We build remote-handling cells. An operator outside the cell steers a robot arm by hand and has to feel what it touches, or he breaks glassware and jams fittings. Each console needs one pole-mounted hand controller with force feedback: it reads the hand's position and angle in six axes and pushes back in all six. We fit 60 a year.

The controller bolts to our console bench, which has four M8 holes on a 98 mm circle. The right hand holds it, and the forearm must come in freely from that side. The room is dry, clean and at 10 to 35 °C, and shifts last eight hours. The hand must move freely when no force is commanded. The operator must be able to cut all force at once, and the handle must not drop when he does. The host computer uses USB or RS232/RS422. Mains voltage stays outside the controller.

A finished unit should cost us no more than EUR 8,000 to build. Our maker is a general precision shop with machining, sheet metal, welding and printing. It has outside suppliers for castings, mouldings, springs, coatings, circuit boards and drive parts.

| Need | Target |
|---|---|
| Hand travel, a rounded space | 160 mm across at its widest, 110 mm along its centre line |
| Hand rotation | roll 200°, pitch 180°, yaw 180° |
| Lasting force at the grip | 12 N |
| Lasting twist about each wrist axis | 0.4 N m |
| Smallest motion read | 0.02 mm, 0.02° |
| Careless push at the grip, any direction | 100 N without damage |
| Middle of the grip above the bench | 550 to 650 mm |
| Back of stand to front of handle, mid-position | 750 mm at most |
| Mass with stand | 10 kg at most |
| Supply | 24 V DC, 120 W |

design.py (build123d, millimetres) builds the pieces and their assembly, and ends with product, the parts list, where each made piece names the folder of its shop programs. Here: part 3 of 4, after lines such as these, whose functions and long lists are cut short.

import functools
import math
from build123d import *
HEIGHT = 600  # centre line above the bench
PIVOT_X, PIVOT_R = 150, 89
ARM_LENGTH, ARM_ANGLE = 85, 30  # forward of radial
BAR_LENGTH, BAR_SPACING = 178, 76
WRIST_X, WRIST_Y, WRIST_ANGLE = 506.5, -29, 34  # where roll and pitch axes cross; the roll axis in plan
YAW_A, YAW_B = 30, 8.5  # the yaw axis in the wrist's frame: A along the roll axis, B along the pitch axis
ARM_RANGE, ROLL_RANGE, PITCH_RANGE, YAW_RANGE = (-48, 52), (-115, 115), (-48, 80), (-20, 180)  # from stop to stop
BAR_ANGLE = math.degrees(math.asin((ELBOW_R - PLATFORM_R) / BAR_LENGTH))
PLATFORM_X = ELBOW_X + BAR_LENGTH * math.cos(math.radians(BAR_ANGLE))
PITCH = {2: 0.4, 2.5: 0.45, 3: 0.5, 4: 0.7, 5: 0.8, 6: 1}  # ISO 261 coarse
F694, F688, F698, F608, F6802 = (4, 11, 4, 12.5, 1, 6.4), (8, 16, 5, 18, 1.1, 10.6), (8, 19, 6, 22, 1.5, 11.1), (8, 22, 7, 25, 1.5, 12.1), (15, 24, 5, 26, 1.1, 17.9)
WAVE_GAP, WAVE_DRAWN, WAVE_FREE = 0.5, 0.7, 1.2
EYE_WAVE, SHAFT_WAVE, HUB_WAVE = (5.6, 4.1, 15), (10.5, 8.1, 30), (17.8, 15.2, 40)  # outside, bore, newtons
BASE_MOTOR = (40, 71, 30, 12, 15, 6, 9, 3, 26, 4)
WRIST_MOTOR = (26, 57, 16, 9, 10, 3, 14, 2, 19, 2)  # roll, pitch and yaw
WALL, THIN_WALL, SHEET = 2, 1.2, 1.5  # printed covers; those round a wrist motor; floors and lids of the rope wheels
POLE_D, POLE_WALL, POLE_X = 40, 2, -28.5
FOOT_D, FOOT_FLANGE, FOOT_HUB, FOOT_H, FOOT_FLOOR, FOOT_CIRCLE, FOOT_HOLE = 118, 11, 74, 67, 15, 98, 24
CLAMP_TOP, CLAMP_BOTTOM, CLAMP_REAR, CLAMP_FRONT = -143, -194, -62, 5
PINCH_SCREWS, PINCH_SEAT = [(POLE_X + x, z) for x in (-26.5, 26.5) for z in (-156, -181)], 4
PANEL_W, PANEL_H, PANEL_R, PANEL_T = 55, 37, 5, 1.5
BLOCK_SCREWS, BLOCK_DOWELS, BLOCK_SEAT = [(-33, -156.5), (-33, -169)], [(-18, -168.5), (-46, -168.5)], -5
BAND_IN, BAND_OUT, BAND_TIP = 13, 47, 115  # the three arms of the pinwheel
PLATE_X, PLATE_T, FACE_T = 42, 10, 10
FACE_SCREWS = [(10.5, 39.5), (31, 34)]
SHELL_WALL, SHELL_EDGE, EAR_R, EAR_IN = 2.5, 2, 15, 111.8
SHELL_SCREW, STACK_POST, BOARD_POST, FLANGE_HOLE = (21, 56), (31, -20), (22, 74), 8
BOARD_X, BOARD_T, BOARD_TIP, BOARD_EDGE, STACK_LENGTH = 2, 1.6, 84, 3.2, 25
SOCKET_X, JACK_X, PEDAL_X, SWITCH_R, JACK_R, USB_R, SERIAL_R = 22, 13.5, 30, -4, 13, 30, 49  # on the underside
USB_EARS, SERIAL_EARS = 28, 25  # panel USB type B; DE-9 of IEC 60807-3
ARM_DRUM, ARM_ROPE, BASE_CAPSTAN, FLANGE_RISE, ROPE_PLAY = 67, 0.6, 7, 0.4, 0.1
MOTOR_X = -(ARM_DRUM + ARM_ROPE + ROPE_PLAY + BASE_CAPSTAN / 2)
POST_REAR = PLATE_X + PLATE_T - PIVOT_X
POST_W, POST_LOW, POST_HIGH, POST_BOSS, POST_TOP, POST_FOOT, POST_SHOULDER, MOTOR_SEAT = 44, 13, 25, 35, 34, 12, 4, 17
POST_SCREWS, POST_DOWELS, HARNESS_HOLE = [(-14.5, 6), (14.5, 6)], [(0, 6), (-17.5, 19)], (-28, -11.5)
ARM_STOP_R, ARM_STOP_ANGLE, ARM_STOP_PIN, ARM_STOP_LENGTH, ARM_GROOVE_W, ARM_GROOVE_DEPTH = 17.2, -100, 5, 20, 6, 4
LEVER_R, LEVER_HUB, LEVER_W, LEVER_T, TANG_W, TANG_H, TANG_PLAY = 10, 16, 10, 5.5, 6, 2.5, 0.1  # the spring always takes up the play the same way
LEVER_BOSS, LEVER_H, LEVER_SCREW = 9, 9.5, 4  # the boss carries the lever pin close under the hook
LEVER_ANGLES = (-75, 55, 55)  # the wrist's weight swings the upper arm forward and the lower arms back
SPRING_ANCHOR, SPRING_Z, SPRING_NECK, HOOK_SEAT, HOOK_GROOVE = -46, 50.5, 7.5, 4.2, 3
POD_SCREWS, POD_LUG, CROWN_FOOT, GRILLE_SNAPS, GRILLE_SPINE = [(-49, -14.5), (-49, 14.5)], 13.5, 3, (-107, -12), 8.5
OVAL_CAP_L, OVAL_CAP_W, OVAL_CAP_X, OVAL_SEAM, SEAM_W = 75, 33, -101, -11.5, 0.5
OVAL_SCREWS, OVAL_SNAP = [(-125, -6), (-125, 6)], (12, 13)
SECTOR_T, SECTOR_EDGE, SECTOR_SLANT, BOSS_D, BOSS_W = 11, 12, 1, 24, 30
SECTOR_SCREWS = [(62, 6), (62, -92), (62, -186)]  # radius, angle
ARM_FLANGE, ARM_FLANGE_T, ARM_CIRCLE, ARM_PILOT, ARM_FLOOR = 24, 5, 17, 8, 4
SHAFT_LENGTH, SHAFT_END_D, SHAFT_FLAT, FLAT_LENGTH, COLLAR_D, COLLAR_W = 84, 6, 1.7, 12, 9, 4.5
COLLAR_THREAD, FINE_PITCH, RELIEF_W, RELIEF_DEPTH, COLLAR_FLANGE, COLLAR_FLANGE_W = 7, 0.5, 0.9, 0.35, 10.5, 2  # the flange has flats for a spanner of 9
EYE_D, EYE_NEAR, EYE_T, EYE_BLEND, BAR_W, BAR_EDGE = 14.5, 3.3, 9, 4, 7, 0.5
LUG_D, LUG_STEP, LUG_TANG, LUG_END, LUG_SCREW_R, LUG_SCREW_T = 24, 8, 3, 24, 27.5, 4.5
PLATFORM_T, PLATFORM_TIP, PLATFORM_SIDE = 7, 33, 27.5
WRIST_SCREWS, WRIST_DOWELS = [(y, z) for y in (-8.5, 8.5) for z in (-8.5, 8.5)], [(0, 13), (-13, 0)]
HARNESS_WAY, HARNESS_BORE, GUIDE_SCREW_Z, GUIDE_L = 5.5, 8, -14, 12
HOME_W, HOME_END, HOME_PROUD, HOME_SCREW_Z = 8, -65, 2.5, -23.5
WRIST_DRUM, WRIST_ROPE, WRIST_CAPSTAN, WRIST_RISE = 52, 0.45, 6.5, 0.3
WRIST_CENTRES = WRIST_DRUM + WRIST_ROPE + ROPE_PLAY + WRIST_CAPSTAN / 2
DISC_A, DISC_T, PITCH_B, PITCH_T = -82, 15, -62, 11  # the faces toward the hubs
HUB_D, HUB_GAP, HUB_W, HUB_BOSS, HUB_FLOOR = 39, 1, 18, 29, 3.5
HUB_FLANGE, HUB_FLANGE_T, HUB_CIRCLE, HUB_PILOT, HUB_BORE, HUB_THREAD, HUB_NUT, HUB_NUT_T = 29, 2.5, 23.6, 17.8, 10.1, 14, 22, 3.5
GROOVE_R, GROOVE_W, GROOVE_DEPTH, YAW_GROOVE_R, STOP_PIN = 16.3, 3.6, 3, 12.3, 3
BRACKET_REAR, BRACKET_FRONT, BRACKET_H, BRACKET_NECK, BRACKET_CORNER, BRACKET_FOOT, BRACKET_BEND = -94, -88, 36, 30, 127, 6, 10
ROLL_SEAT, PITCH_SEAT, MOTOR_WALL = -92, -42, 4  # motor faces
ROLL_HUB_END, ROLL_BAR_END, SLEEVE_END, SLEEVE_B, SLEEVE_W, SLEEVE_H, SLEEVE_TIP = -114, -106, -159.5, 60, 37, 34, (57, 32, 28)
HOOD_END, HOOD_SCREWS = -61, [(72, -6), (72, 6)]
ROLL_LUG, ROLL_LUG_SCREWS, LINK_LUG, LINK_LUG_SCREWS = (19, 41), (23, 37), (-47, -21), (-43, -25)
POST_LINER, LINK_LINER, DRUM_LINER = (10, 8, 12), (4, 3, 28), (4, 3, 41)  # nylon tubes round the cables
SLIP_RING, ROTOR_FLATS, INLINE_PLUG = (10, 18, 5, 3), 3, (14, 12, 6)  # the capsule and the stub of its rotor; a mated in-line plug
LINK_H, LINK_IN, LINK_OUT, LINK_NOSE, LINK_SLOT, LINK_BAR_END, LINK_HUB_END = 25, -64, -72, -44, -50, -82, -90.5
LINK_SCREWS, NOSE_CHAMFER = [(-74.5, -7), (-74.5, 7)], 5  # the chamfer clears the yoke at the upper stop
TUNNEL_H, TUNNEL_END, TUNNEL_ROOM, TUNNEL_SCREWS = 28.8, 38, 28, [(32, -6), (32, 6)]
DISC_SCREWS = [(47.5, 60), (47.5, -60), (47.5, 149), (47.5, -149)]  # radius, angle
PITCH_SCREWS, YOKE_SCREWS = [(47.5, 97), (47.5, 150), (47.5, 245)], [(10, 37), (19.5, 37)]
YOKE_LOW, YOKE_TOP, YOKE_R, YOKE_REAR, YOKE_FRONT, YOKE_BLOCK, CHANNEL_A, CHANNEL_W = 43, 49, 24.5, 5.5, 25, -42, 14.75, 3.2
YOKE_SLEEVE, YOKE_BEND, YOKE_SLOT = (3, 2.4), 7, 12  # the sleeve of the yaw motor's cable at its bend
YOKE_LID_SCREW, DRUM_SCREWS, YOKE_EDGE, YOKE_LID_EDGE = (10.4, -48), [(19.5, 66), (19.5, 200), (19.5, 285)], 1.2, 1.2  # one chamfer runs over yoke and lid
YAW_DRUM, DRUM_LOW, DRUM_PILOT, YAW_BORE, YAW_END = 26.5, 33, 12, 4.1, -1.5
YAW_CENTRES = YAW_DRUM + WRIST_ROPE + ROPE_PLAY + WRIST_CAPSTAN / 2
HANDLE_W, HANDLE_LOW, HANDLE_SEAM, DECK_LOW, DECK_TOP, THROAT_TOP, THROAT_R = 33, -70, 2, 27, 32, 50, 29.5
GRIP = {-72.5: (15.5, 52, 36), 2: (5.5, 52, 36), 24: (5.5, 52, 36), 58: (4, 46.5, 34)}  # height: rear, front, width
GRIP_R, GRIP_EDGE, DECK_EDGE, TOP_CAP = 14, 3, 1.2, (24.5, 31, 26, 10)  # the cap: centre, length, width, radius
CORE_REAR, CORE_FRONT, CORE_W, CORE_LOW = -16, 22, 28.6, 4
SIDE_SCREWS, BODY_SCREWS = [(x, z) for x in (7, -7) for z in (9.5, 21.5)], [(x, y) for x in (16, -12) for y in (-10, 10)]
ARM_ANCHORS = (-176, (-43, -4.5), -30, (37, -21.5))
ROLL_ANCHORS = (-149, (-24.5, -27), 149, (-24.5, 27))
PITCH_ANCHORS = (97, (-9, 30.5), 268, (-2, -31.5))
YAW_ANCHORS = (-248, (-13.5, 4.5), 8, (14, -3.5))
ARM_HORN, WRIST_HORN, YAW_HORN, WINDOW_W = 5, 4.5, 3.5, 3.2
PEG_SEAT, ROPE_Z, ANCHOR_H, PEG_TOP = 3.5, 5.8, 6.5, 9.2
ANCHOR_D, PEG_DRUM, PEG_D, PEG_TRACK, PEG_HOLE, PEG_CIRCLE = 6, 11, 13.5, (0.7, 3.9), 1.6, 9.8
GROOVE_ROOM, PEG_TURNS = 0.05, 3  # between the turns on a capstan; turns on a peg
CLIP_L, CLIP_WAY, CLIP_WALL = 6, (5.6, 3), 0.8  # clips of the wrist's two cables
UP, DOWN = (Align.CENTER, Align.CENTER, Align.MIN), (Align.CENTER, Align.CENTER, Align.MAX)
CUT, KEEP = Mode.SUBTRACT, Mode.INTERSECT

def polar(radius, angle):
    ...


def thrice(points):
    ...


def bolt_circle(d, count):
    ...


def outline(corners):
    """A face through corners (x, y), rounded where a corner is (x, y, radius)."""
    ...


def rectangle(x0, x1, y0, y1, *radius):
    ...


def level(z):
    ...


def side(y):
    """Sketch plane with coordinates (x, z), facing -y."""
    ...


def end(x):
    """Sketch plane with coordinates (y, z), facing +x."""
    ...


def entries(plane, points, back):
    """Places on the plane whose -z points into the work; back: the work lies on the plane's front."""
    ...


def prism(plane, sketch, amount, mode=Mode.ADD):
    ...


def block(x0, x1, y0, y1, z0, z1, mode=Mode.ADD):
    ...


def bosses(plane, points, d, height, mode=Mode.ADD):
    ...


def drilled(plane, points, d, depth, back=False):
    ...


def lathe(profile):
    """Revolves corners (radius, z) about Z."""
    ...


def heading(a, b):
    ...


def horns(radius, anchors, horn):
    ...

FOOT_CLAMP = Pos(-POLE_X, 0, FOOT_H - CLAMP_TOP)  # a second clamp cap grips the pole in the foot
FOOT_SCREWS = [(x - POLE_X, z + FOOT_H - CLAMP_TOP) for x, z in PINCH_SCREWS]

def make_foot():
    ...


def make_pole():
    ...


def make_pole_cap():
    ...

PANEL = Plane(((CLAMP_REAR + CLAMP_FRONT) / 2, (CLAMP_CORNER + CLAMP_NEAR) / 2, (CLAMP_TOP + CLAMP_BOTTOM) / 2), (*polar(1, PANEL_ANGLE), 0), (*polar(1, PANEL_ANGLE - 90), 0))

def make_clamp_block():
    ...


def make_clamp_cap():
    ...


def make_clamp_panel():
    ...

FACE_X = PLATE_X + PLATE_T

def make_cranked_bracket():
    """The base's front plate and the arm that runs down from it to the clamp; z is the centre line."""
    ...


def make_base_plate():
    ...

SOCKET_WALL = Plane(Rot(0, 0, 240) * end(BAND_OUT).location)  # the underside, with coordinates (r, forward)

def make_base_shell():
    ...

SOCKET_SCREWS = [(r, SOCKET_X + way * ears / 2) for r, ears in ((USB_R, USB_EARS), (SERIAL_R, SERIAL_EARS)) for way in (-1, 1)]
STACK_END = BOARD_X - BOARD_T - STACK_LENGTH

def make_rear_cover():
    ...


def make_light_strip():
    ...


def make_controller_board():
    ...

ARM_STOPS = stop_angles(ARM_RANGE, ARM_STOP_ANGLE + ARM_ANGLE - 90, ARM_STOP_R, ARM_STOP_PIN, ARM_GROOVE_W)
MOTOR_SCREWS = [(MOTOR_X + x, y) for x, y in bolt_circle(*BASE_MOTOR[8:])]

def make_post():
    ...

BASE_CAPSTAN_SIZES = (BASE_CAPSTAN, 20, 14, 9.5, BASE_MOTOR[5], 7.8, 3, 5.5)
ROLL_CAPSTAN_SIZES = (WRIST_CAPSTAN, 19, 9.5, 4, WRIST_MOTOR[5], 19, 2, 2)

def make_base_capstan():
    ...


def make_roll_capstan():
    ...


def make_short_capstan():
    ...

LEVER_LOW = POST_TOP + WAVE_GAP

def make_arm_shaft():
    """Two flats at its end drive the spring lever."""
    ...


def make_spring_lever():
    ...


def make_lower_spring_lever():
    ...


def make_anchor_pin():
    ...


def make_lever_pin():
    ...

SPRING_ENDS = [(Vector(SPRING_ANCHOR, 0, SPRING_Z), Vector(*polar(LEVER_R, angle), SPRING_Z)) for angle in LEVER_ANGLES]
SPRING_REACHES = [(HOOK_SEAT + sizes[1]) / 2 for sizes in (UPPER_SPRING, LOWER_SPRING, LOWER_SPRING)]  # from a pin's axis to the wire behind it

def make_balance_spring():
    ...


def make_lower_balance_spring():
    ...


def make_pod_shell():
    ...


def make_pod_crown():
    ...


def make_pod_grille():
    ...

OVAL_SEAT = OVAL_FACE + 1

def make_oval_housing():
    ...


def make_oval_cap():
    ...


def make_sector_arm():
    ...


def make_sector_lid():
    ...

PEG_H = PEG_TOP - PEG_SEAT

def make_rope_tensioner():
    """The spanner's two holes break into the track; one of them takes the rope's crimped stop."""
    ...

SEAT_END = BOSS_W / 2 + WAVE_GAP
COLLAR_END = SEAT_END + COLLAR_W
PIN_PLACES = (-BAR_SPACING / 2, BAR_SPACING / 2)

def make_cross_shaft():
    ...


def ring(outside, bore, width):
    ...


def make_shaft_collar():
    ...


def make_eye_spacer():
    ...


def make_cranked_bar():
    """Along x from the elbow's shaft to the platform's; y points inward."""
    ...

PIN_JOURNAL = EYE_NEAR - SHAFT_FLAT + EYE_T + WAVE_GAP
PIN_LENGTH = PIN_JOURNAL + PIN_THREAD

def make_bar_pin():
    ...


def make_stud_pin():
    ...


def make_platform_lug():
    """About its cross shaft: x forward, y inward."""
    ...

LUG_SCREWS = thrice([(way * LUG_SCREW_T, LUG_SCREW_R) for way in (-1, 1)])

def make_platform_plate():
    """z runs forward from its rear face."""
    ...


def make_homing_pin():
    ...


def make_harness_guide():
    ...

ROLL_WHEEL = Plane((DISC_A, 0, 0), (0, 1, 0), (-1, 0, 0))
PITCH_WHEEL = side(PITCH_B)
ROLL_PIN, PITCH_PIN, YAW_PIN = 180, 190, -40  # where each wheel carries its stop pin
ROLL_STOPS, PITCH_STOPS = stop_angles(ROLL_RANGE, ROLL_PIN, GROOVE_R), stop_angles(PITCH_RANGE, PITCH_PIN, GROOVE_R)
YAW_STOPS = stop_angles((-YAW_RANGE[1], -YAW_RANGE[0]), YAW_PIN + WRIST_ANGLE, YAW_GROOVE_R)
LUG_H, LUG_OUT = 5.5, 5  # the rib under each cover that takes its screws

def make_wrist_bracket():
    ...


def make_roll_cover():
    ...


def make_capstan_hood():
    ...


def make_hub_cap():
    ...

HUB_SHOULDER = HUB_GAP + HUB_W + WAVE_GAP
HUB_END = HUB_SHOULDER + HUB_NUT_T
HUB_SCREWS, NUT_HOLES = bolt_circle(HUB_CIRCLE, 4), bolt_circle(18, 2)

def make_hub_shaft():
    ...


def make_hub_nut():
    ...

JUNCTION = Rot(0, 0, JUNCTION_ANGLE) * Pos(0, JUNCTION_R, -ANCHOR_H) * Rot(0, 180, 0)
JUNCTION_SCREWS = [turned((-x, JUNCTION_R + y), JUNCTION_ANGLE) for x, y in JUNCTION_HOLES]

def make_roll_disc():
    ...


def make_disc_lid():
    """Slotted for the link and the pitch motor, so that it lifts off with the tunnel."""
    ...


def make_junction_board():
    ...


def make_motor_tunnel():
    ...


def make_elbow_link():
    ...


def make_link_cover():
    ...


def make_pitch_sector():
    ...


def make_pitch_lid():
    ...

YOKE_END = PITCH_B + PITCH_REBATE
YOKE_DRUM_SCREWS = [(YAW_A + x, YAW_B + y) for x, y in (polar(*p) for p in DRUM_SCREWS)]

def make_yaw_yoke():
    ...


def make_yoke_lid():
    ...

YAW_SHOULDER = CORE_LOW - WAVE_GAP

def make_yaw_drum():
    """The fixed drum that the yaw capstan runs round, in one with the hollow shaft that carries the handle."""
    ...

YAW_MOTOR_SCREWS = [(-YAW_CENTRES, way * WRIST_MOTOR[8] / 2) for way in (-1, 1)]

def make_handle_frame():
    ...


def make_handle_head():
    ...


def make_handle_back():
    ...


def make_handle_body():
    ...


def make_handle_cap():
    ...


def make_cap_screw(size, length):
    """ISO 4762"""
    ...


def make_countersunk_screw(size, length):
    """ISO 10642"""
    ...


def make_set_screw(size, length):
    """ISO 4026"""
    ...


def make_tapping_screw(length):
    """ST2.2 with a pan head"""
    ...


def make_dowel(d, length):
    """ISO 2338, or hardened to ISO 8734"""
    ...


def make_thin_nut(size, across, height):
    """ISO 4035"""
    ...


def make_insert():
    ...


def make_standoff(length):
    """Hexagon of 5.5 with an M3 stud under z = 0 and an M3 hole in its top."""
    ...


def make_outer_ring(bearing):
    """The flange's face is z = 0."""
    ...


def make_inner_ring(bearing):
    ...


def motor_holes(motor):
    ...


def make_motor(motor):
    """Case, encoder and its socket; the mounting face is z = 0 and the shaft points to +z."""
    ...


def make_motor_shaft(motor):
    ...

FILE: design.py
def make_rope(drum, d, horn, anchors):
    """In the plane z = 0: off one peg, round a horn, along the rim, round the other horn and onto the other peg."""
    first, peg, last, other_peg = anchors
    lie = d / 2 + ROPE_PLAY / 4
    start, finish = horns(drum, anchors, horn)
    onto = heading(peg, start) + math.degrees(math.asin((PEG_DRUM / 2 - horn) / math.dist(peg, start))) - 90
    off = heading(finish, other_peg) - math.degrees(math.asin((PEG_DRUM / 2 - horn) / math.dist(finish, other_peg))) - 90
    bends = ((start, horn, onto, first), ((0, 0), drum, first, last), (finish, horn, last, off))
    with BuildPart() as rope:
        with BuildLine() as way:
            arcs = [CenterArc(centre, radius + lie, a, (b - a) % 360) for centre, radius, a, b in bends]
            lead = Line(Vector(peg) + polar(PEG_DRUM / 2 + lie, onto), arcs[0] @ 0)
            Line(arcs[-1] @ 1, Vector(other_peg) + polar(PEG_DRUM / 2 + lie, off))
        with BuildSketch(Plane(lead @ 0, z_dir=lead % 0)):
            Circle(d / 2)
        sweep(path=way.wire())
        with Locations(peg, other_peg):  # the turns on each peg are drawn as one band
            Cylinder(PEG_DRUM / 2 + 2 * lie, PEG_TURNS * d)
            Cylinder(PEG_DRUM / 2, PEG_TURNS * d, mode=CUT)
    return rope.part


def make_rope_turns(capstan_d, d):
    """The same rope where it winds round its capstan, on each side of the plane z = 0."""
    with BuildPart() as turns:
        with Locations(*[(0, 0, k * (d + GROOVE_ROOM)) for k in (-2, -1, 1, 2)]):
            Torus(capstan_d / 2 + d / 2, d / 2)
    return turns.part


def make_wave_washer(sizes):
    # Drawn flat, and higher than its gap
    return ring(*sizes[:2], WAVE_DRAWN)


def make_slip_ring_case():
    d, length, rotor, _ = SLIP_RING
    with BuildPart() as case:
        Cylinder(d / 2, length, align=UP)
        drilled(level(length), [(0, 0)], rotor + 0.06, length - 2)
    return case.part


def make_slip_ring_rotor():
    _, length, d, stub = SLIP_RING
    with BuildPart() as rotor:
        bosses(level(2.05), [(0, 0)], d, length + stub - 2.05)
        for way in (-1, 1):
            block(-d, d, *sorted((way * ROTOR_FLATS / 2, way * d)), length + 0.5, length + stub, CUT)
    return rotor.part


def make_inline_plug():
    with BuildPart() as plug:
        Box(*INLINE_PLUG, align=UP)
    return plug.part


def make_groove_buffer(width, depth):
    with BuildPart() as buffer:
        Cylinder(width / 2, depth - 0.2, align=UP)
    return buffer.part


def make_cable_clip():
    """Sticks on z = 0; the cables run along x and go in through the slit."""
    half, top = CLIP_WAY[0] / 2, CLIP_WALL + CLIP_WAY[1]
    with BuildPart() as clip:
        with BuildSketch(end(0)):
            add(rectangle(-half - CLIP_WALL, half + CLIP_WALL, 0, top + CLIP_WALL, 0.5))
            add(rectangle(-half, half, CLIP_WALL, top), mode=CUT)
            add(rectangle(-0.6, 0.6, top - 1, 2 * top), mode=CUT)
        extrude(amount=CLIP_L / 2, both=True)
    return clip.part


SLEEVE_CORNER = Vector(CHANNEL_A, YOKE_END + CHANNEL_W / 2, YOKE_TOP - SHEET - CHANNEL_W + YOKE_SLEEVE[0] / 2)


def make_yoke_sleeve():
    with BuildPart() as sleeve:
        with BuildLine() as way:
            FilletPolyline((0, 0, -13), (0, 0, 0), (0, 13, 0), radius=YOKE_BEND)
        with BuildSketch(level(-13)):
            Circle(YOKE_SLEEVE[0] / 2)
            Circle(YOKE_SLEEVE[1] / 2, mode=CUT)
        sweep(path=way.line)
    return sleeve.part


def make_rocker_switch():
    with BuildPart() as switch:
        block(-9.5, 9.5, -6.35, 6.35, -11, 0)
        block(-10.5, 10.5, -7.5, 7.5, 0, 2)
        block(-3.9, 3.9, -2.4, 2.4, -17.1, -11)
        prism(side(5), outline([(-8.3, 2), (8.3, 2), (8.3, 5.1), (-8.3, 3.1)]), 10)
    return switch.part


def make_power_jack():
    with BuildPart() as jack:
        lathe([(0, -13), (3.25, -13), (3.25, -8), (4, -8), (4, 0), (5, 0), (5, 2), (2.85, 2), (2.85, -7), (1, -7), (1, 1), (0, 1)])
    return jack.part


def make_stop_socket():
    """M8 of IEC 61076-2-104"""
    with BuildPart() as part:
        lathe([(0, -13), (2.5, -13), (2.5, -8), (4, -8), (4, 0), (5.5, 0), (5.5, 2), (2.75, 2), (2.75, -4), (0, -4)])
    return part.part


def panel_socket(ears, width, nose, body):
    """Its flange lies against the inside of a wall at z = 0; the nose reaches through the wall."""
    with BuildPart() as part:
        prism(level(0), rectangle(-ears / 2 - 3, ears / 2 + 3, -width / 2, width / 2, 2), -6)
        prism(level(0), rectangle(-nose[0] / 2, nose[0] / 2, -nose[1] / 2, nose[1] / 2, 1), SHELL_WALL + 0.5)
        block(-nose[0] / 2, nose[0] / 2, -width / 2, width / 2, -body, -6)
        block(2 - nose[0] / 2, nose[0] / 2 - 2, 1.6 - nose[1] / 2, nose[1] / 2 - 1.6, -5, SHELL_WALL + 1, CUT)
        drilled(level(0), [(-ears / 2, 0), (ears / 2, 0)], 3, 6)
    return part.part


def make_usb_socket():
    return panel_socket(USB_EARS, 13, (12.6, 11.6), 18)


def make_serial_socket():
    return panel_socket(SERIAL_EARS, 12.6, (18.6, 9.2), 12)


# ================================================================ where everything stands
HEAD = Pos(0, 0, HEIGHT) * Rot(0, 0, -90)
STAND = HEAD * Pos(POLE_X, 0, -HEIGHT)
BASE = HEAD * end(0).location
BANDS = [BASE * Rot(0, 0, 120 * k) for k in range(3)]
BOARD = BASE * Pos(0, 0, BOARD_X) * Rot(0, 180, 0)
SOCKETS = BASE * SOCKET_WALL.location
PIVOTS = [HEAD * Rot(120 * k, 0, 0) * Pos(PIVOT_X, 0, PIVOT_R) * Rot(-90, 0, 0) for k in range(3)]
ARMS = [pivot * Rot(0, 0, ARM_ANGLE - 90) for pivot in PIVOTS]
ELBOWS = [arm * Pos(ARM_LENGTH, 0, 0) * Rot(0, 0, 90 - ARM_ANGLE + BAR_ANGLE) for arm in ARMS]
KNUCKLES = [elbow * Pos(BAR_LENGTH, 0, 0) for elbow in ELBOWS]
LUGS = [knuckle * Rot(0, 0, -BAR_ANGLE) for knuckle in KNUCKLES]
BARS = [elbow * Pos(0, 0, z) for elbow in ELBOWS for z in PIN_PLACES]
EYES = [bar * Pos(x, 0, 0) * Rot(-90, 0, 0) for bar in BARS for x in (0, BAR_LENGTH)]  # z: from the shaft, through the eye
PLATFORM = BASE * Pos(0, 0, PLATFORM_X + LUG_STEP)
WRIST = HEAD * Pos(WRIST_X, WRIST_Y, 0) * Rot(0, 0, WRIST_ANGLE)
ROLL, PITCH_FRAME = WRIST * ROLL_WHEEL.location, WRIST * PITCH_WHEEL.location
WHEELS = [ROLL, PITCH_FRAME]
DRUM = WRIST * Pos(YAW_A, YAW_B, 0)
HANDLE = DRUM * Rot(0, 0, -WRIST_ANGLE)
FLIP = Rot(180, 0, 0)
BASE_MOTORS = [pivot * Pos(MOTOR_X, 0, MOTOR_SEAT) * Rot(0, 180, 0) for pivot in PIVOTS]
ROLL_MOTOR = WRIST * Plane((ROLL_SEAT, WRIST_CENTRES, 0), (0, 1, 0), (1, 0, 0)).location
PITCH_MOTOR = WRIST * Plane((-WRIST_CENTRES, PITCH_SEAT, 0), (0, 0, 1), (0, -1, 0)).location * Rot(0, 0, 90)
YAW_MOTOR_PLACE = HANDLE * Pos(-YAW_CENTRES, 0, DECK_LOW)
SMALL_MOTORS = [ROLL_MOTOR, PITCH_MOTOR, YAW_MOTOR_PLACE]
BASE_CAPSTAN_Z, CAPSTAN_Z = 1.5, (5, 4.5, 1.5)  # from the motor's face
BASE_CAPSTANS = [motor * Pos(0, 0, BASE_CAPSTAN_Z) for motor in BASE_MOTORS]
SMALL_CAPSTANS = [motor * Pos(0, 0, z) for motor, z in zip(SMALL_MOTORS, CAPSTAN_Z)]
# The outer face of each rope's wheel, and the side of it on which the pegs stand
WHEEL_FACES = [(arm * Pos(0, 0, SECTOR_T / 2), -1) for arm in ARMS] + [(wheel, -1) for wheel in WHEELS] + [(DRUM * Pos(0, 0, DRUM_LOW), 1)]
ROPE_PLANES = [face * Pos(0, 0, way * ROPE_Z) for face, way in WHEEL_FACES]
ROPE_SIZES = [(ARM_DRUM, ARM_ROPE, ARM_HORN, ARM_ANCHORS)] * 3 + [(WRIST_DRUM, WRIST_ROPE, WRIST_HORN, anchors) for anchors in (ROLL_ANCHORS, PITCH_ANCHORS)] + [(YAW_DRUM, WRIST_ROPE, YAW_HORN, YAW_ANCHORS)]
TURNS = [Location(Plane(rope).to_local_coords(motor.position).project_to_plane(Plane.XY)) for rope, motor in zip(ROPE_PLANES, BASE_MOTORS + SMALL_MOTORS)]
TENSIONERS = [face * place for (face, way), (*_, anchors) in zip(WHEEL_FACES, ROPE_SIZES) for place in entries(level(way * PEG_SEAT), anchors[1::2], way < 0)]
LEVERS = [pivot * Pos(0, 0, LEVER_LOW) * Rot(0, 0, angle) for pivot, angle in zip(PIVOTS, LEVER_ANGLES)]
SPRINGS = [pivot * Plane(anchor, (pin - anchor).cross(Vector(0, 0, 1)), pin - anchor).offset(-reach).location for pivot, (anchor, pin), reach in zip(PIVOTS, SPRING_ENDS, SPRING_REACHES)]
INLINE_PLUGS = [ROLL * Pos(30, -6.5, DISC_A - BRACKET_REAR), PITCH_FRAME * Pos(-35, 2.5, PITCH_B - LINK_OUT), PITCH_FRAME * Pos(-33, 0, -SHEET) * Rot(0, 0, 90) * FLIP]


def at(frames, plane, points, back=False):
    """The places of screws or pins that enter the work at these points of the plane, in each of the frames."""
    return [frame * place for frame in (frames if isinstance(frames, list) else [frames]) for place in entries(plane, points, back)]


def pairs(frames, high, low):
    """The places of two flanged bearings, their faces at these heights."""
    return [frame * place for frame in frames for place in (Pos(0, 0, high), Pos(0, 0, low) * FLIP)]


ARM_BEARINGS = pairs(PIVOTS, POST_TOP, POST_LOW)
SHAFT_BEARINGS = pairs(ELBOWS + KNUCKLES, BOSS_W / 2, -BOSS_W / 2)
EYE_BEARINGS = pairs(EYES, EYE_NEAR + EYE_T, EYE_NEAR)
HUB_BEARINGS = pairs(WHEELS, HUB_GAP + HUB_W, HUB_GAP)
YAW_BEARINGS = pairs([HANDLE], DECK_TOP, CORE_LOW)
COLLARS = [shaft * Pos(0, 0, SEAT_END) for shaft in ELBOWS + KNUCKLES] + [DRUM * Pos(0, 0, YAW_SHOULDER) * FLIP]
BUFFERS = [wheel * Pos(*polar(GROOVE_R, a), HUB_GAP + GROOVE_DEPTH) * FLIP for wheel, stops in zip(WHEELS, (ROLL_STOPS, PITCH_STOPS)) for a in stops] + [HANDLE * Pos(*polar(YAW_GROOVE_R, a), DECK_TOP - GROOVE_DEPTH) for a in YAW_STOPS]
ARM_BUFFERS = [pivot * Pos(*polar(ARM_STOP_R, a), POST_LOW + ARM_GROOVE_DEPTH) * FLIP for pivot in PIVOTS for a in ARM_STOPS]
# The wrist's cables run over the right arm's face toward the post and along one of its bars; a clip holds each end of each run
ARM_CABLE_X, ARM_CABLE_END, BAR_CABLE, CABLE_Z = 18, 60, [(28, 6.5), (122, -1.5)], CLIP_WALL + CLIP_WAY[1] / 2
CLIPS = [ARMS[2] * Pos(x, y, SECTOR_T / 2) * Rot(0, 0, a) for x, y, a in ((ARM_CABLE_X, 2 - CLIP_L / 2, 90), (ARM_CABLE_END - CLIP_L / 2, 0, 0))] \
    + [BARS[5] * Pos(*a, -BAR_W / 2) * Rot(0, 0, heading(a, b)) * Pos(CLIP_L / 2, 0) * FLIP for a, b in (BAR_CABLE, BAR_CABLE[::-1])]
STOP_PINS = [wheel * Pos(*polar(GROOVE_R, a), -3.2) for wheel, a in zip(WHEELS, (ROLL_PIN, PITCH_PIN))] + [DRUM * Pos(*polar(YAW_GROOVE_R, YAW_PIN), DRUM_LOW - 3)]


if __name__ == "__main__":
    post, sector, sector_lid, arm_shaft, base_capstan, anchor_pin, lever_pin = make_post(), make_sector_arm(), make_sector_lid(), make_arm_shaft(), make_base_capstan(), make_anchor_pin(), make_lever_pin()
    clamp_cap, lower_lever, lower_spring = make_clamp_cap(), make_lower_spring_lever(), make_lower_balance_spring()
    pod, crown, grille, oval, oval_cap, strip = make_pod_shell(), make_pod_crown(), make_pod_grille(), make_oval_housing(), make_oval_cap(), make_light_strip()

    cross_shaft, collar, bar, pin, spacer, lug = make_cross_shaft(), make_shaft_collar(), make_cranked_bar(), make_bar_pin(), make_eye_spacer(), make_platform_lug()
    hub_shaft, hub_nut, hub_cap, short_capstan = make_hub_shaft(), make_hub_nut(), make_hub_cap(), make_short_capstan()
    outer, inner = ({b: make(b) for b in (F694, F688, F698, F608, F6802)} for make in (make_outer_ring, make_inner_ring))
    case, rotor = ({m: make(m) for m in (BASE_MOTOR, WRIST_MOTOR)} for make in (make_motor, make_motor_shaft))
    arm_rope, arm_turns, wrist_turns, tensioner = make_rope(*ROPE_SIZES[0]), make_rope_turns(BASE_CAPSTAN, ARM_ROPE), make_rope_turns(WRIST_CAPSTAN, WRIST_ROPE), make_rope_tensioner()
    cap_screw, sunk_screw = make_cap_screw, make_countersunk_screw
    set_m3, set_m2, tapping_long, tapping_short = make_set_screw(3, 4), make_set_screw(2, 3), make_tapping_screw(13), make_tapping_screw(6.5)
    dowel_4, dowel_3, stop_pin, jack_nut, insert = make_dowel(4, 12), make_dowel(3, 12), make_dowel(STOP_PIN, 6), make_thin_nut(8, 13, 4), make_insert()
    standoff, stack, inline_plug, clip = make_standoff(PLATE_X - BOARD_X), make_standoff(STACK_LENGTH), make_inline_plug(), make_cable_clip()
    arm_stop_pin, arm_buffer, buffer = make_dowel(ARM_STOP_PIN, ARM_STOP_LENGTH), make_groove_buffer(ARM_GROOVE_W, ARM_GROOVE_DEPTH), make_groove_buffer(GROOVE_W, GROOVE_DEPTH)
    eye_wave, shaft_wave, hub_wave, slip_case, slip_rotor = *map(make_wave_washer, (EYE_WAVE, SHAFT_WAVE, HUB_WAVE)), make_slip_ring_case(), make_slip_ring_rotor()
    lying = Rot(0, 0, 90)
    assembly = Compound(children=[
        STAND * make_foot(),  # Foot-1
        STAND * Pos(0, 0, FOOT_FLOOR) * make_pole(),  # Pole-1
        *[p * cap_screw(5, 20) for p in at(STAND, side(PINCH_SEAT), FOOT_SCREWS, True)],  # Foot screw
        HEAD * Pos(POLE_X, 0, CLAMP_TOP) * make_pole_cap(),  # Pole cap-1
        HEAD * make_clamp_block(),  # Clamp block-1
        *[p * clamp_cap for p in (HEAD, STAND * FOOT_CLAMP)],  # Clamp cap
        *[p * cap_screw(5, 20) for p in at(HEAD, side(PINCH_SEAT), PINCH_SCREWS, True)],  # Pinch screw
        HEAD * PANEL.offset(-PANEL_T).location * make_clamp_panel(),  # Clamp panel-1
        BASE * make_cranked_bracket(),  # Cranked bracket-1
        *[p * cap_screw(6, 20) for p in at(HEAD, end(BLOCK_SEAT), BLOCK_SCREWS, True)],  # Block screw
        *[p * dowel_4 for p in at(HEAD, end(CLAMP_FRONT - 7), BLOCK_DOWELS)],  # Block dowel
        BASE * make_base_plate(),  # Base plate-1
        *[p * cap_screw(5, 12) for p in at(BASE, level(FACE_X + FACE_T - 5.5), thrice(FACE_SCREWS))],  # Face screw
        BASE * make_base_shell(),  # Base shell-1
        *[p * cap_screw(3, 8) for p in at(BASE, level(PLATE_X - 3), thrice([SHELL_SCREW]), True)],  # Shell screw
        *[p * insert for p in at(PIVOTS, level(BAND_IN), OVAL_SCREWS, True)],  # Shell insert
        SOCKETS * Pos(SWITCH_R, SOCKET_X) * lying * make_rocker_switch(),  # Force stop switch-1
        SOCKETS * Pos(JACK_R, JACK_X) * make_power_jack(),  # Power jack-1
        SOCKETS * Pos(JACK_R, PEDAL_X) * make_stop_socket(),  # Stop socket-1
        *[SOCKETS * Pos(JACK_R, x, -SHELL_WALL - 4) * lying * jack_nut for x in (JACK_X, PEDAL_X)],  # Jack nut
        SOCKETS * Pos(USB_R, SOCKET_X, -SHELL_WALL) * lying * make_usb_socket(),  # USB socket-1
        SOCKETS * Pos(SERIAL_R, SOCKET_X, -SHELL_WALL) * lying * make_serial_socket(),  # Serial socket-1
        *[p * cap_screw(3, 8) for p in at(SOCKETS, level(0), SOCKET_SCREWS)],  # Socket screw
        *[p * standoff for p in at(BASE, level(PLATE_X), thrice([STACK_POST, BOARD_POST]), True)],  # Board standoff
        BOARD * make_controller_board(),  # Controller board-1
        *[p * cap_screw(3, 8) for p in at(BASE, level(BOARD_X - BOARD_T), thrice([BOARD_POST]), True)],  # Board screw
        *[p * stack for p in at(BASE, level(BOARD_X - BOARD_T), thrice([STACK_POST]), True)],  # Cover standoff
        BASE * make_rear_cover(),  # Rear cover-1
        *[p * cap_screw(3, 8) for p in at(BASE, level(STACK_END - 3), thrice([STACK_POST]), True)],  # Rear cover screw
        *[p * strip for p in BANDS],  # Light strip
        *[p * post for p in PIVOTS],  # Post
        PIVOTS[2] * Pos(*HARNESS_HOLE, POST_LOW) * ring(*POST_LINER),  # Post liner-1
        *[p * cap_screw(5, 20) for p in at(PIVOTS, end(POST_REAR - PLATE_T), POST_SCREWS, True)],  # Post screw
        *[p * dowel_4 for p in at(PIVOTS, end(POST_REAR - 6.5), POST_DOWELS)],  # Post dowel
        *[p * outer[F608] for p in ARM_BEARINGS],  # Arm bearing outer ring
        *[p * inner[F608] for p in ARM_BEARINGS],  # Arm bearing inner ring
        *[p * Pos(0, 0, POST_TOP) * shaft_wave for p in PIVOTS],  # Arm wave washer
        *[p * arm_buffer for p in ARM_BUFFERS],  # Arm buffer
        *[p * case[BASE_MOTOR] for p in BASE_MOTORS],  # Base motor
        *[p * rotor[BASE_MOTOR] for p in BASE_MOTORS],  # Base motor shaft
        *[p * cap_screw(3, 8) for p in at(PIVOTS, level(POST_LOW), MOTOR_SCREWS, True)],  # Base motor screw
        *[p * base_capstan for p in BASE_CAPSTANS],  # Base capstan
        *[p * set_m3 for p in at(BASE_CAPSTANS, end(BASE_MOTOR[5] * 5 / 12 + 4), [(0, BASE_CAPSTAN_SIZES[-1])])],  # Base capstan screw
        *[p * arm_shaft for p in ARMS],  # Arm shaft
        LEVERS[0] * make_spring_lever(),  # Spring lever-1
        *[p * lower_lever for p in LEVERS[1:]],  # Lower spring lever
        *[p * Pos(0, 0, LEVER_T) * sunk_screw(LEVER_SCREW, 10) for p in LEVERS],  # Lever screw
        *[p * Pos(SPRING_ANCHOR, 0, POST_HIGH) * anchor_pin for p in PIVOTS],  # Anchor pin
        *[p * Pos(LEVER_R, 0, LEVER_H) * lever_pin for p in LEVERS],  # Lever pin
        SPRINGS[0] * make_balance_spring(),  # Balance spring-1
        *[p * lower_spring for p in SPRINGS[1:]],  # Lower balance spring
        *[p * sector for p in ARMS],  # Sector arm
        *[p * Pos(*polar(ARM_STOP_R, ARM_STOP_ANGLE), POST_LOW + ARM_GROOVE_DEPTH - 0.5 - ARM_STOP_LENGTH) * arm_stop_pin for p in ARMS],  # Arm stop pin
        *[p * cap_screw(3, 8) for p in at(ARMS, level(SECTOR_T / 2 - ARM_FLOOR), bolt_circle(ARM_CIRCLE, 4), True)],  # Sector screw
        *[p * Pos(0, 0, -SECTOR_T / 2) * sector_lid for p in ARMS],  # Sector lid
        *[p * sunk_screw(2, 6) for p in at(ARMS, level(-SECTOR_T / 2), [polar(*s) for s in SECTOR_SCREWS], True)],  # Sector lid screw
        ROPE_PLANES[0] * arm_rope,  # Upper arm rope-1
        *[p * arm_rope for p in ROPE_PLANES[1:3]],  # Lower arm rope
        *[p * t * arm_turns for p, t in zip(ROPE_PLANES[:3], TURNS)],  # Arm rope turns
        ROPE_PLANES[3] * make_rope(*ROPE_SIZES[3]),  # Roll rope-1
        ROPE_PLANES[4] * make_rope(*ROPE_SIZES[4]),  # Pitch rope-1
        ROPE_PLANES[5] * make_rope(*ROPE_SIZES[5]),  # Yaw rope-1
        *[p * t * wrist_turns for p, t in zip(ROPE_PLANES[3:], TURNS[3:])],  # Wrist rope turns
        *[p * tensioner for p in TENSIONERS],  # Rope tensioner
        *[p * Pos(0, 0, PEG_H) * sunk_screw(3, 6) for p in TENSIONERS],  # Anchor screw
        *[p * pod for p in PIVOTS],  # Pod shell
        *[p * crown for p in PIVOTS],  # Pod crown
        *[p * cap_screw(3, 25) for p in at(PIVOTS, level(POST_HIGH + POD_LUG + CROWN_FOOT), POD_SCREWS)],  # Pod screw
        *[p * grille for p in PIVOTS],  # Pod grille
        *[p * oval for p in PIVOTS],  # Oval housing
        *[p * cap_screw(3, 8) for p in at(PIVOTS, level(BAND_IN - 3), OVAL_SCREWS, True)],  # Oval screw
        *[p * Pos(OVAL_CAP_X, 0, OVAL_SEAT) * oval_cap for p in PIVOTS],  # Oval cap
        *[p * outer[F698] for p in SHAFT_BEARINGS],  # Shaft bearing outer ring
        *[p * inner[F698] for p in SHAFT_BEARINGS],  # Shaft bearing inner ring
        *[p * Pos(0, 0, BOSS_W / 2) * shaft_wave for p in ELBOWS + KNUCKLES],  # Shaft wave washer
        *[p * cross_shaft for p in ELBOWS + KNUCKLES],  # Cross shaft
        *[p * collar for p in COLLARS],  # Shaft collar
        *[p * bar for p in BARS],  # Cranked bar
        *[p * outer[F694] for p in EYE_BEARINGS],  # Eye bearing outer ring
        *[p * inner[F694] for p in EYE_BEARINGS],  # Eye bearing inner ring
        *[p * Pos(0, 0, SHAFT_FLAT) * spacer for p in EYES],  # Eye spacer
        *[p * Pos(0, 0, EYE_NEAR + EYE_T) * eye_wave for p in EYES],  # Eye wave washer
        EYES[0] * Pos(0, 0, SHAFT_FLAT + PIN_JOURNAL) * make_stud_pin(),  # Stud pin-1
        *[p * Pos(0, 0, SHAFT_FLAT + PIN_JOURNAL) * pin for p in EYES[1:]],  # Bar pin
        *[p * clip for p in CLIPS],  # Cable clip
        *[p * lug for p in LUGS],  # Platform lug
        PLATFORM * make_platform_plate(),  # Platform plate-1
        *[p * sunk_screw(3, 12) for p in at(PLATFORM, level(PLATFORM_T), LUG_SCREWS)],  # Lug screw
        PLATFORM * make_homing_pin(),  # Homing pin-1
        PLATFORM * Pos(0, HOME_SCREW_Z, PLATFORM_T + HOME_PROUD) * sunk_screw(3, 8),  # Homing pin screw-1
        PLATFORM * make_harness_guide(),  # Harness guide-1
        PLATFORM * Pos(0, GUIDE_SCREW_Z, -3) * FLIP * cap_screw(3, 8),  # Guide screw-1
        WRIST * make_wrist_bracket(),  # Wrist bracket-1
        *[p * sunk_screw(3, 12) for p in at(PLATFORM, level(0), WRIST_SCREWS, True)],  # Wrist screw
        *[p * dowel_3 for p in at(PLATFORM, level(0.5), WRIST_DOWELS)],  # Wrist dowel
        *[p * outer[F6802] for p in HUB_BEARINGS],  # Hub bearing outer ring
        *[p * inner[F6802] for p in HUB_BEARINGS],  # Hub bearing inner ring
        *[p * Pos(0, 0, HUB_GAP + HUB_W) * hub_wave for p in WHEELS],  # Hub wave washer
        *[p * hub_shaft for p in WHEELS],  # Hub shaft
        *[p * slip_case for p in WHEELS],  # Slip ring case
        *[p * slip_rotor for p in WHEELS],  # Slip ring rotor
        *[p * inline_plug for p in INLINE_PLUGS],  # Wrist plug
        *[p * cap_screw(3, 6) for p in at(WHEELS, level(-HUB_FLOOR - HUB_FLANGE_T), HUB_SCREWS, True)],  # Hub screw
        *[p * Pos(0, 0, HUB_SHOULDER) * hub_nut for p in WHEELS],  # Hub nut
        *[p * stop_pin for p in STOP_PINS],  # Wrist stop pin
        *[p * buffer for p in BUFFERS],  # Stop buffer
        *[p * case[WRIST_MOTOR] for p in SMALL_MOTORS[:2]],  # Wrist motor
        *[p * rotor[WRIST_MOTOR] for p in SMALL_MOTORS[:2]],  # Wrist motor shaft
        *[p * cap_screw(2, 8) for p in at(SMALL_MOTORS[:2], level(MOTOR_WALL), motor_holes(WRIST_MOTOR))],  # Wrist motor screw
        SMALL_CAPSTANS[0] * make_roll_capstan(),  # Roll capstan-1
        *[p * short_capstan for p in SMALL_CAPSTANS[1:]],  # Short capstan
        *[p * set_m2 for p in at(SMALL_CAPSTANS, end(WRIST_MOTOR[5] * 5 / 12 + 3), [(0, ROLL_CAPSTAN_SIZES[-1])])],  # Wrist capstan screw
        WRIST * make_roll_cover(),  # Roll cover-1
        *[p * sunk_screw(2, 6) for p in at(WRIST, level(-BRACKET_NECK / 2), [(BRACKET_REAR - LUG_OUT / 2, b) for b in ROLL_LUG_SCREWS], True)],  # Roll cover screw
        WRIST * make_capstan_hood(),  # Capstan hood-1
        *[p * tapping_long for p in at(WRIST, end(BRACKET_REAR), HOOD_SCREWS, True)],  # Hood screw
        *[p * Pos(0, 0, z - 1) * hub_cap for p, z in zip(WHEELS, (DISC_A - ROLL_HUB_END, PITCH_B - LINK_HUB_END))],  # Hub cap
        ROLL * make_roll_disc(),  # Roll disc-1
        ROLL * JUNCTION * make_junction_board(),  # Junction board-1
        *[p * cap_screw(2, 5) for p in at(ROLL, level(-ANCHOR_H - BOARD_T), JUNCTION_SCREWS, True)],  # Junction screw
        ROLL * Pos(0, 0, -DISC_T) * make_disc_lid(),  # Disc lid-1
        *[p * sunk_screw(2, 6) for p in at(ROLL, level(-DISC_T), [polar(*s) for s in DISC_SCREWS], True)],  # Disc lid screw
        WRIST * make_motor_tunnel(),  # Motor tunnel-1
        *[p * tapping_short for p in at(ROLL, level(SHEET - DISC_T), TUNNEL_SCREWS)],  # Tunnel screw
        WRIST * make_elbow_link(),  # Elbow link-1
        PITCH_FRAME * Pos(LINK_SCREWS[0][0], 0, PITCH_B - PITCH_SEAT) * ring(*LINK_LINER),  # Link liner-1
        *[p * cap_screw(4, 35) for p in at(WRIST, side(LINK_OUT + 4.5), LINK_SCREWS)],  # Link screw
        WRIST * make_link_cover(),  # Link cover-1
        *[p * sunk_screw(2, 6) for p in at(WRIST, level(-LINK_H / 2), [(a, LINK_OUT - LUG_OUT / 2) for a in LINK_LUG_SCREWS], True)],  # Link cover screw
        PITCH_FRAME * make_pitch_sector(),  # Pitch sector-1
        PITCH_FRAME * Pos(0, 0, -PITCH_T) * make_pitch_lid(),  # Pitch lid-1
        *[p * sunk_screw(2, 6) for p in at(PITCH_FRAME, level(-PITCH_T), [polar(*s) for s in PITCH_SCREWS], True)],  # Pitch lid screw
        WRIST * make_yaw_yoke(),  # Yaw yoke-1
        *[p * sunk_screw(4, 16) for p in at(PITCH_FRAME, level(0), YOKE_SCREWS)],  # Yoke screw
        WRIST * Pos(SLEEVE_CORNER) * make_yoke_sleeve(),  # Yoke sleeve-1
        WRIST * Pos(0, 0, YOKE_TOP - SHEET) * make_yoke_lid(),  # Yoke lid-1
        WRIST * Pos(*YOKE_LID_SCREW, YOKE_TOP) * sunk_screw(2, 6),  # Yoke lid screw-1
        DRUM * make_yaw_drum(),  # Yaw drum-1
        DRUM * Pos(0, 0, YAW_END) * ring(*DRUM_LINER),  # Drum liner-1
        *[p * sunk_screw(2, 10) for p in at(WRIST, level(YOKE_TOP), YOKE_DRUM_SCREWS)],  # Drum screw
        *[p * outer[F688] for p in YAW_BEARINGS],  # Yaw bearing outer ring
        *[p * inner[F688] for p in YAW_BEARINGS],  # Yaw bearing inner ring
        DRUM * Pos(0, 0, CORE_LOW) * FLIP * shaft_wave,  # Yaw wave washer-1
        HANDLE * make_handle_frame(),  # Handle frame-1
        YAW_MOTOR_PLACE * case[WRIST_MOTOR],  # Yaw motor-1
        YAW_MOTOR_PLACE * rotor[WRIST_MOTOR],  # Yaw motor shaft-1
        *[p * sunk_screw(2, 8) for p in at(HANDLE, level(DECK_TOP), YAW_MOTOR_SCREWS)],  # Yaw motor screw
        HANDLE * make_handle_head(),  # Handle head-1
        HANDLE * make_handle_back(),  # Handle back-1
        *[p * sunk_screw(3, 6) for p in at(HANDLE, side(-HANDLE_W / 2), SIDE_SCREWS) + at(HANDLE, side(HANDLE_W / 2), SIDE_SCREWS, True)],  # Handle screw
        HANDLE * make_handle_body(),  # Handle body-1
        *[p * cap_screw(3, 8) for p in at(HANDLE, level(CORE_LOW - 3), BODY_SCREWS, True)],  # Body screw
        HANDLE * Pos(TOP_CAP[0], 0, max(GRIP) - 1) * make_handle_cap(),  # Handle cap-1
    ])

    # ------------------------------------------------------------ pieces
    ALLOY, STRONG, STAINLESS, TOUGH, NYLON = "aluminium 6061-T6", "aluminium 7075-T6", "stainless steel 303", "alloy steel 42CrMo4", "PA12"
    BRIGHT, GRAPHITE, WHITE, SILVER, NAVY = "aluminium", "#55585b paint", "#e9eaea paint", "#8d9091 paint", "#1b2640 paint"
    made = {
        "Foot": (ALLOY, GRAPHITE), "Pole": ("stainless steel 304", "stainless steel"), "Pole cap": (ALLOY, BRIGHT), "Clamp block": (ALLOY, GRAPHITE), "Clamp cap": (ALLOY, GRAPHITE),
        "Clamp panel": ("acrylic", "#1b2640 plastic"), "Cranked bracket": (ALLOY, GRAPHITE), "Base plate": (ALLOY, GRAPHITE), "Base shell": ("PETG", "#636568 paint"), "Rear cover": ("PETG", GRAPHITE),
        "Light strip": (NYLON, "#ffffff plastic"), "Controller board": ("FR4", "green"), "Post": (STRONG, "#26282a paint"), "Base capstan": (STAINLESS, "stainless steel"), "Arm shaft": (TOUGH, "nickel"),
        "Spring lever": (STRONG, BRIGHT), "Lower spring lever": (STRONG, BRIGHT), "Anchor pin": (TOUGH, "nickel"), "Lever pin": (TOUGH, "nickel"), "Balance spring": ("spring steel", "steel"),
        "Lower balance spring": ("spring steel", "steel"), "Rope tensioner": (STRONG, BRIGHT),
        "Sector arm": (STRONG, BRIGHT), "Sector lid": (ALLOY, BRIGHT), "Pod shell": (NYLON, WHITE), "Pod crown": (NYLON, SILVER), "Pod grille": (NYLON, NAVY), "Oval housing": (NYLON, WHITE), "Oval cap": (NYLON, SILVER),
        "Cross shaft": (TOUGH, "nickel"), "Shaft collar": (STAINLESS, "stainless steel"), "Cranked bar": (STRONG, BRIGHT), "Eye spacer": (TOUGH, "nickel"),
        "Stud pin": (TOUGH, "nickel"), "Bar pin": (TOUGH, "nickel"), "Platform lug": (STRONG, BRIGHT), "Platform plate": (ALLOY, BRIGHT), "Homing pin": (ALLOY, BRIGHT),
        "Harness guide": (NYLON, SILVER), "Wrist bracket": (ALLOY, BRIGHT), "Hub shaft": (STAINLESS, "stainless steel"), "Hub nut": (STRONG, BRIGHT), "Roll capstan": (STAINLESS, "stainless steel"),
        "Short capstan": (STAINLESS, "stainless steel"), "Roll cover": (NYLON, WHITE), "Capstan hood": (NYLON, WHITE), "Hub cap": ("acrylic", "#1b2640 plastic"), "Roll disc": (STRONG, BRIGHT),
        "Junction board": ("FR4", "green"), "Disc lid": (ALLOY, BRIGHT), "Motor tunnel": (NYLON, WHITE), "Elbow link": (ALLOY, BRIGHT), "Link cover": (NYLON, WHITE), "Pitch sector": (STRONG, BRIGHT),
        "Pitch lid": (ALLOY, BRIGHT), "Yaw yoke": (STRONG, BRIGHT), "Yoke lid": (ALLOY, BRIGHT), "Yaw drum": (STRONG, BRIGHT), "Handle frame": (ALLOY, BRIGHT),
        "Handle head": (NYLON, SILVER), "Handle back": (NYLON, SILVER), "Handle body": (NYLON, WHITE), "Handle cap": (NYLON, NAVY),
    }
    pieces = {name: {"folder": name.lower().replace(" ", "_"), "material": material, "finish": finish} for name, (material, finish) in made.items()}
    standard = {
        "ISO4762 M2x5": ["Junction screw"], "ISO4762 M2x8": ["Wrist motor screw"], "ISO4762 M3x6": ["Hub screw"],
        "ISO4762 M3x8": ["Shell screw", "Socket screw", "Board screw", "Rear cover screw", "Base motor screw", "Sector screw", "Oval screw", "Guide screw", "Body screw"], "ISO4762 M3x25": ["Pod screw"],
        "ISO4762 M4x35": ["Link screw"], "ISO4762 M5x12": ["Face screw"], "ISO4762 M5x20": ["Foot screw", "Pinch screw", "Post screw"], "ISO4762 M6x20": ["Block screw"],
        "ISO10642 M2x6": ["Sector lid screw", "Roll cover screw", "Disc lid screw", "Link cover screw", "Pitch lid screw", "Yoke lid screw"], "ISO10642 M2x8": ["Yaw motor screw"], "ISO10642 M2x10": ["Drum screw"],
        "ISO10642 M3x6": ["Handle screw", "Anchor screw"], "ISO10642 M3x8": ["Homing pin screw"], "ISO10642 M3x12": ["Lug screw", "Wrist screw"], "ISO10642 M4x16": ["Yoke screw"],
        "ISO4026 M2x3": ["Wrist capstan screw"], "ISO4026 M3x4": ["Base capstan screw"], "TAPPING 2.2x13": ["Hood screw"], "TAPPING 2.2x6.5": ["Tunnel screw"],
        "ISO2338 4x12": ["Block dowel", "Post dowel"], "ISO2338 3x12": ["Wrist dowel"], "ISO4035 M8x1": ["Jack nut"],
        "INSERT M3x4": ["Shell insert"], "SWITCH rocker": ["Force stop switch"], "JACK 5.5x2.1": ["Power jack"],
    }
    pieces |= {name: {"bought": size, **({"finish": "stainless steel"} if "screw" in name else {})} for size, names in standard.items() for name in names}
    pieces["Lever screw"] = {"bought": "ISO10642 M4x10 10.9", "finish": "blackened steel"}  # tightened to 3.4 N m: it holds the lever flat on the shaft's end against the spring

    def thread(male, d, pitch, start, stop):
        return {"male": male, "d": d, "pitch": pitch, "from": list(start), "to": list(stop)}

    for name, bearing, label, wave in (("Arm", F608, "F608ZZ", SHAFT_WAVE), ("Yaw", F688, "F688ZZ", SHAFT_WAVE), ("Shaft", F698, "F698ZZ", SHAFT_WAVE), ("Eye", F694, "F694ZZ", EYE_WAVE), ("Hub", F6802, "F6802ZZ", HUB_WAVE)):
        pieces[f"{name} wave washer"] = {"bought": f"wave washer {wave[1]} x {wave[0]}, {WAVE_FREE} high free, {wave[2]} N at {WAVE_GAP}", "material": "stainless spring steel 301", "finish": "steel", "flexible": True}
        for part in ("outer", "inner"):
            pieces[f"{name} bearing {part} ring"] = {"bought": "flanged ball bearing {} {} x {} x {}".format(label, *bearing[:3]), "material": "bearing steel 100Cr6", "finish": "steel"}
    for name, motor, label, grams in (("Base", BASE_MOTOR, "40 x 71, shaft 6 x 9, 48 V winding, 0.187 N m, 2 A, with encoder of 2000 lines and index", (480, 17)),
                                      *((name, WRIST_MOTOR, "26 x 57, 48 V winding, 0.058 N m, 0.7 A, with encoder of 1024 lines and index", (170, 4)) for name in ("Wrist", "Yaw"))):
        pieces[f"{name} motor"] = {"bought": f"coreless DC motor {label}", "finish": "black steel", "grams": grams[0], "threads": [thread(False, motor[7], PITCH[motor[7]], (*p, 0), (*p, -5)) for p in motor_holes(motor)]}
        pieces[f"{name} motor shaft"] = {"bought": f"coreless DC motor {label}", "finish": "steel", "grams": grams[1]}
    # Each drive has one rope; its run on the rim and its turns on the capstan are listed as two pieces, because they move with different bodies
    for name, d in (("Upper arm rope", ARM_ROPE), ("Lower arm rope", ARM_ROPE), ("Arm rope turns", ARM_ROPE), ("Roll rope", WRIST_ROPE), ("Pitch rope", WRIST_ROPE), ("Yaw rope", WRIST_ROPE), ("Wrist rope turns", WRIST_ROPE)):
        pieces[name] = {"bought": f"stainless wire rope 7 x 49, {d} mm, " + ("turns on the capstan" if "turns" in name else "with crimped stops"), "material": "stainless steel 304", "finish": "steel", "flexible": True}
    for name, length in (("Board standoff", PLATE_X - BOARD_X), ("Cover standoff", STACK_LENGTH)):
        pieces[name] = {"bought": f"hexagon standoff M3 x {length}, male and female", "material": "brass C360", "finish": "brass",
                        "threads": [thread(True, 3, 0.5, (0, 0, 0), (0, 0, -6)), thread(False, 3, 0.5, (0, 0, length), (0, 0, length - 8))]}
    for name, label, ears in (("USB socket", "panel socket USB type B", USB_EARS), ("Serial socket", "panel socket DE-9 for RS232 and RS422", SERIAL_EARS)):
        pieces[name] = {"bought": label, "finish": "black plastic", "grams": 8, "threads": [thread(False, 3, 0.5, (x, 0, 0), (x, 0, -6)) for x in (-ears / 2, ears / 2)]}
    for name, sizes in (("Post", POST_LINER), ("Link", LINK_LINER), ("Drum", DRUM_LINER)):
        pieces[f"{name} liner"] = {"bought": "nylon tube {} x {}, cut to {}, as a bush".format(*sizes), "material": "PA6", "finish": "white plastic"}
    for name, grams in (("Slip ring case", 3), ("Slip ring rotor", 1)):
        pieces[name] = {"bought": "capsule slip ring 10 x 18, 12 gold ways of 1.5 A, with leads", "finish": "black plastic", "grams": grams}
    pieces["Wrist plug"] = {"bought": "keyed in-line plug and socket, 12 ways of 2 A, on an adhesive pad", "finish": "black plastic", "grams": 1.2}
    pieces["Stop socket"] = {"bought": "panel socket M8, 3 poles, for a stop button or foot switch", "finish": "nickel", "grams": 4, "threads": [thread(True, 8, 1, (0, 0, 0), (0, 0, -8))]}
    for name, d, length in (("Arm stop pin", ARM_STOP_PIN, ARM_STOP_LENGTH), ("Wrist stop pin", STOP_PIN, 6)):
        pieces[name] = {"bought": f"hardened dowel pin {d} x {length}, ISO 8734 m6", "material": "bearing steel 100Cr6", "finish": "steel"}
    pieces["Yoke sleeve"] = {"bought": "silicone sleeve 3 x 2.4, cut to 23", "material": "silicone", "finish": "black rubber"}
    pieces["Cable clip"] = {"bought": "self-adhesive cable clip 5.6 x 3", "material": "PA6", "finish": "grey plastic"}
    pieces["Arm buffer"] = {"bought": "polyurethane round cord 6 mm, 90 Shore A, cut to 3.8", "material": "TPU", "finish": "black rubber"}
    pieces["Stop buffer"] = {"bought": "polyurethane round cord 3.6 mm, 90 Shore A, cut to 2.8", "material": "TPU", "finish": "black rubber"}
    pieces["Cross shaft"]["threads"] = [thread(False, 3, 0.5, (0, SHAFT_FLAT, z), (0, -SHAFT_END_D / 2, z)) for z in PIN_PLACES]

    for name, male, d, start, stop in (("Cross shaft", True, COLLAR_THREAD, SEAT_END, COLLAR_END), ("Yaw drum", True, COLLAR_THREAD, YAW_SHOULDER, YAW_END), ("Shaft collar", False, COLLAR_THREAD, 0, COLLAR_W),
                                       ("Hub shaft", True, HUB_THREAD, HUB_SHOULDER, HUB_END), ("Hub nut", False, HUB_THREAD, 0, HUB_NUT_T), *((name, True, 3, -PIN_JOURNAL, -PIN_LENGTH) for name in ("Bar pin", "Stud pin"))):
        pieces[name].setdefault("threads", []).append(thread(male, d, FINE_PITCH, (0, 0, start), (0, 0, stop)))

    # ------------------------------------------------------------ bodies, joints and drives
    def copies(name, *numbers):
        return [f"{name}-{n}" for n in numbers or (1,)]

    def share(name, count, k=0):
        """The k-th set of so many copies."""
        return copies(name, *range(k * count + 1, (k + 1) * count + 1))

    def ones(*names):
        return [f"{name}-1" for name in names]

    def point(frame, *local):
        return [round(v, 3) for v in (frame * Pos(*local or (0, 0, 0))).position]

    def way(frame, *local):
        return [round(v, 6) for v in (frame * Pos(*local or (0, 0, 1))).position - frame.position]

    def hinge(name, on, moves, frame, travel=None, z=0, **more):
        return {"name": name, "type": "hinge", "on": on, "moves": moves, "at": point(frame, 0, 0, z), "axis": way(frame), **({"range": list(travel)} if travel else {}), **more}

    LEGS = ("upper", "left", "right")
    PINS = ones("Stud pin") + share("Bar pin", 11)
    ROPES = ones("Upper arm rope") + share("Lower arm rope", 2) + ones("Roll rope", "Pitch rope", "Yaw rope")
    ROPE_TURNS = share("Arm rope turns", 3) + share("Wrist rope turns", 3)
    MOTORS = share("Base motor", 3) + share("Wrist motor", 2) + ones("Yaw motor")
    ROTORS = share("Base motor shaft", 3) + share("Wrist motor shaft", 2) + ones("Yaw motor shaft")
    CAPSTANS = share("Base capstan", 3) + ones("Roll capstan") + share("Short capstan", 2)
    CAPSTAN_SCREWS = share("Base capstan screw", 3) + share("Wrist capstan screw", 3)
    RIMS = share("Sector arm", 3) + ones("Roll disc", "Pitch sector", "Yaw drum")
    SPRING_LEVERS, BALANCE_SPRINGS = ones("Spring lever") + share("Lower spring lever", 2), ones("Balance spring") + share("Lower balance spring", 2)
    AXES = [f"{leg} arm" for leg in LEGS] + ["roll", "pitch", "yaw"]

    def rope_set(k):
        return [ROPES[k], *share("Rope tensioner", 2, k), *share("Anchor screw", 2, k)]

    # The free hinges of the legs have no range and no stop of their own: they go as far as the three arms take them, and never all round
    bodies, joints, loops, joins = {"base": ones("Foot")}, [], [], []
    for k, leg in enumerate(LEGS):
        n = k + 1
        bodies[f"{leg} arm"] = [f"{name}-{n}" for name in ("Sector arm", "Sector lid", "Arm shaft", "Arm wave washer", "Arm stop pin", "Lever screw", "Lever pin")] + share("Sector screw", 4, k) + share("Sector lid screw", 3, k) \
            + share("Arm bearing inner ring", 2, k) + share("Shaft bearing outer ring", 2, k) + rope_set(k) + [SPRING_LEVERS[k]]
        for shaft, far in (("elbow", 0), ("knuckle", 1)):
            eyes = [4 * k + far, 4 * k + 2 + far]
            bodies[f"{leg} {shaft}"] = copies("Cross shaft", n + 3 * far) + copies("Shaft collar", n + 3 * far) + copies("Shaft wave washer", n + 3 * far) + share("Shaft bearing inner ring", 2, k + 3 * far) \
                + [c for e in eyes for c in [PINS[e], f"Eye spacer-{e + 1}", f"Eye wave washer-{e + 1}", *share("Eye bearing inner ring", 2, e)]]
        for j in (0, 1):
            bodies[f"{leg} bar {j + 1}"] = copies("Cranked bar", 2 * k + j + 1) + share("Eye bearing outer ring", 4, 2 * k + j)
        middle = EYE_NEAR + EYE_T / 2
        joints += [hinge(f"{leg} arm", "base", f"{leg} arm", PIVOTS[k], ARM_RANGE, (POST_LOW + POST_TOP) / 2), hinge(f"{leg} elbow", f"{leg} arm", f"{leg} elbow", ELBOWS[k]),
                   hinge(f"{leg} bar 1", f"{leg} elbow", f"{leg} bar 1", EYES[4 * k], z=middle), hinge(f"{leg} bar 2", f"{leg} elbow", f"{leg} bar 2", EYES[4 * k + 2], z=middle),
                   hinge(f"{leg} knuckle", f"{leg} bar 1", f"{leg} knuckle", EYES[4 * k + 1], z=middle)]
        loops.append({"between": [f"{leg} bar 2", f"{leg} knuckle"], "at": point(EYES[4 * k + 3], 0, 0, middle), "axis": way(EYES[4 * k + 3])})
    bodies["right arm"] += share("Cable clip", 2)
    bodies["right bar 2"] += share("Cable clip", 2, 1)
    loops += [{"between": [f"{LEGS[k]} knuckle", "platform"], "at": point(KNUCKLES[k], 0, 0, z * (BOSS_W - F698[2]) / 2), "axis": way(KNUCKLES[k])} for k in (1, 2) for z in (-1, 1)]
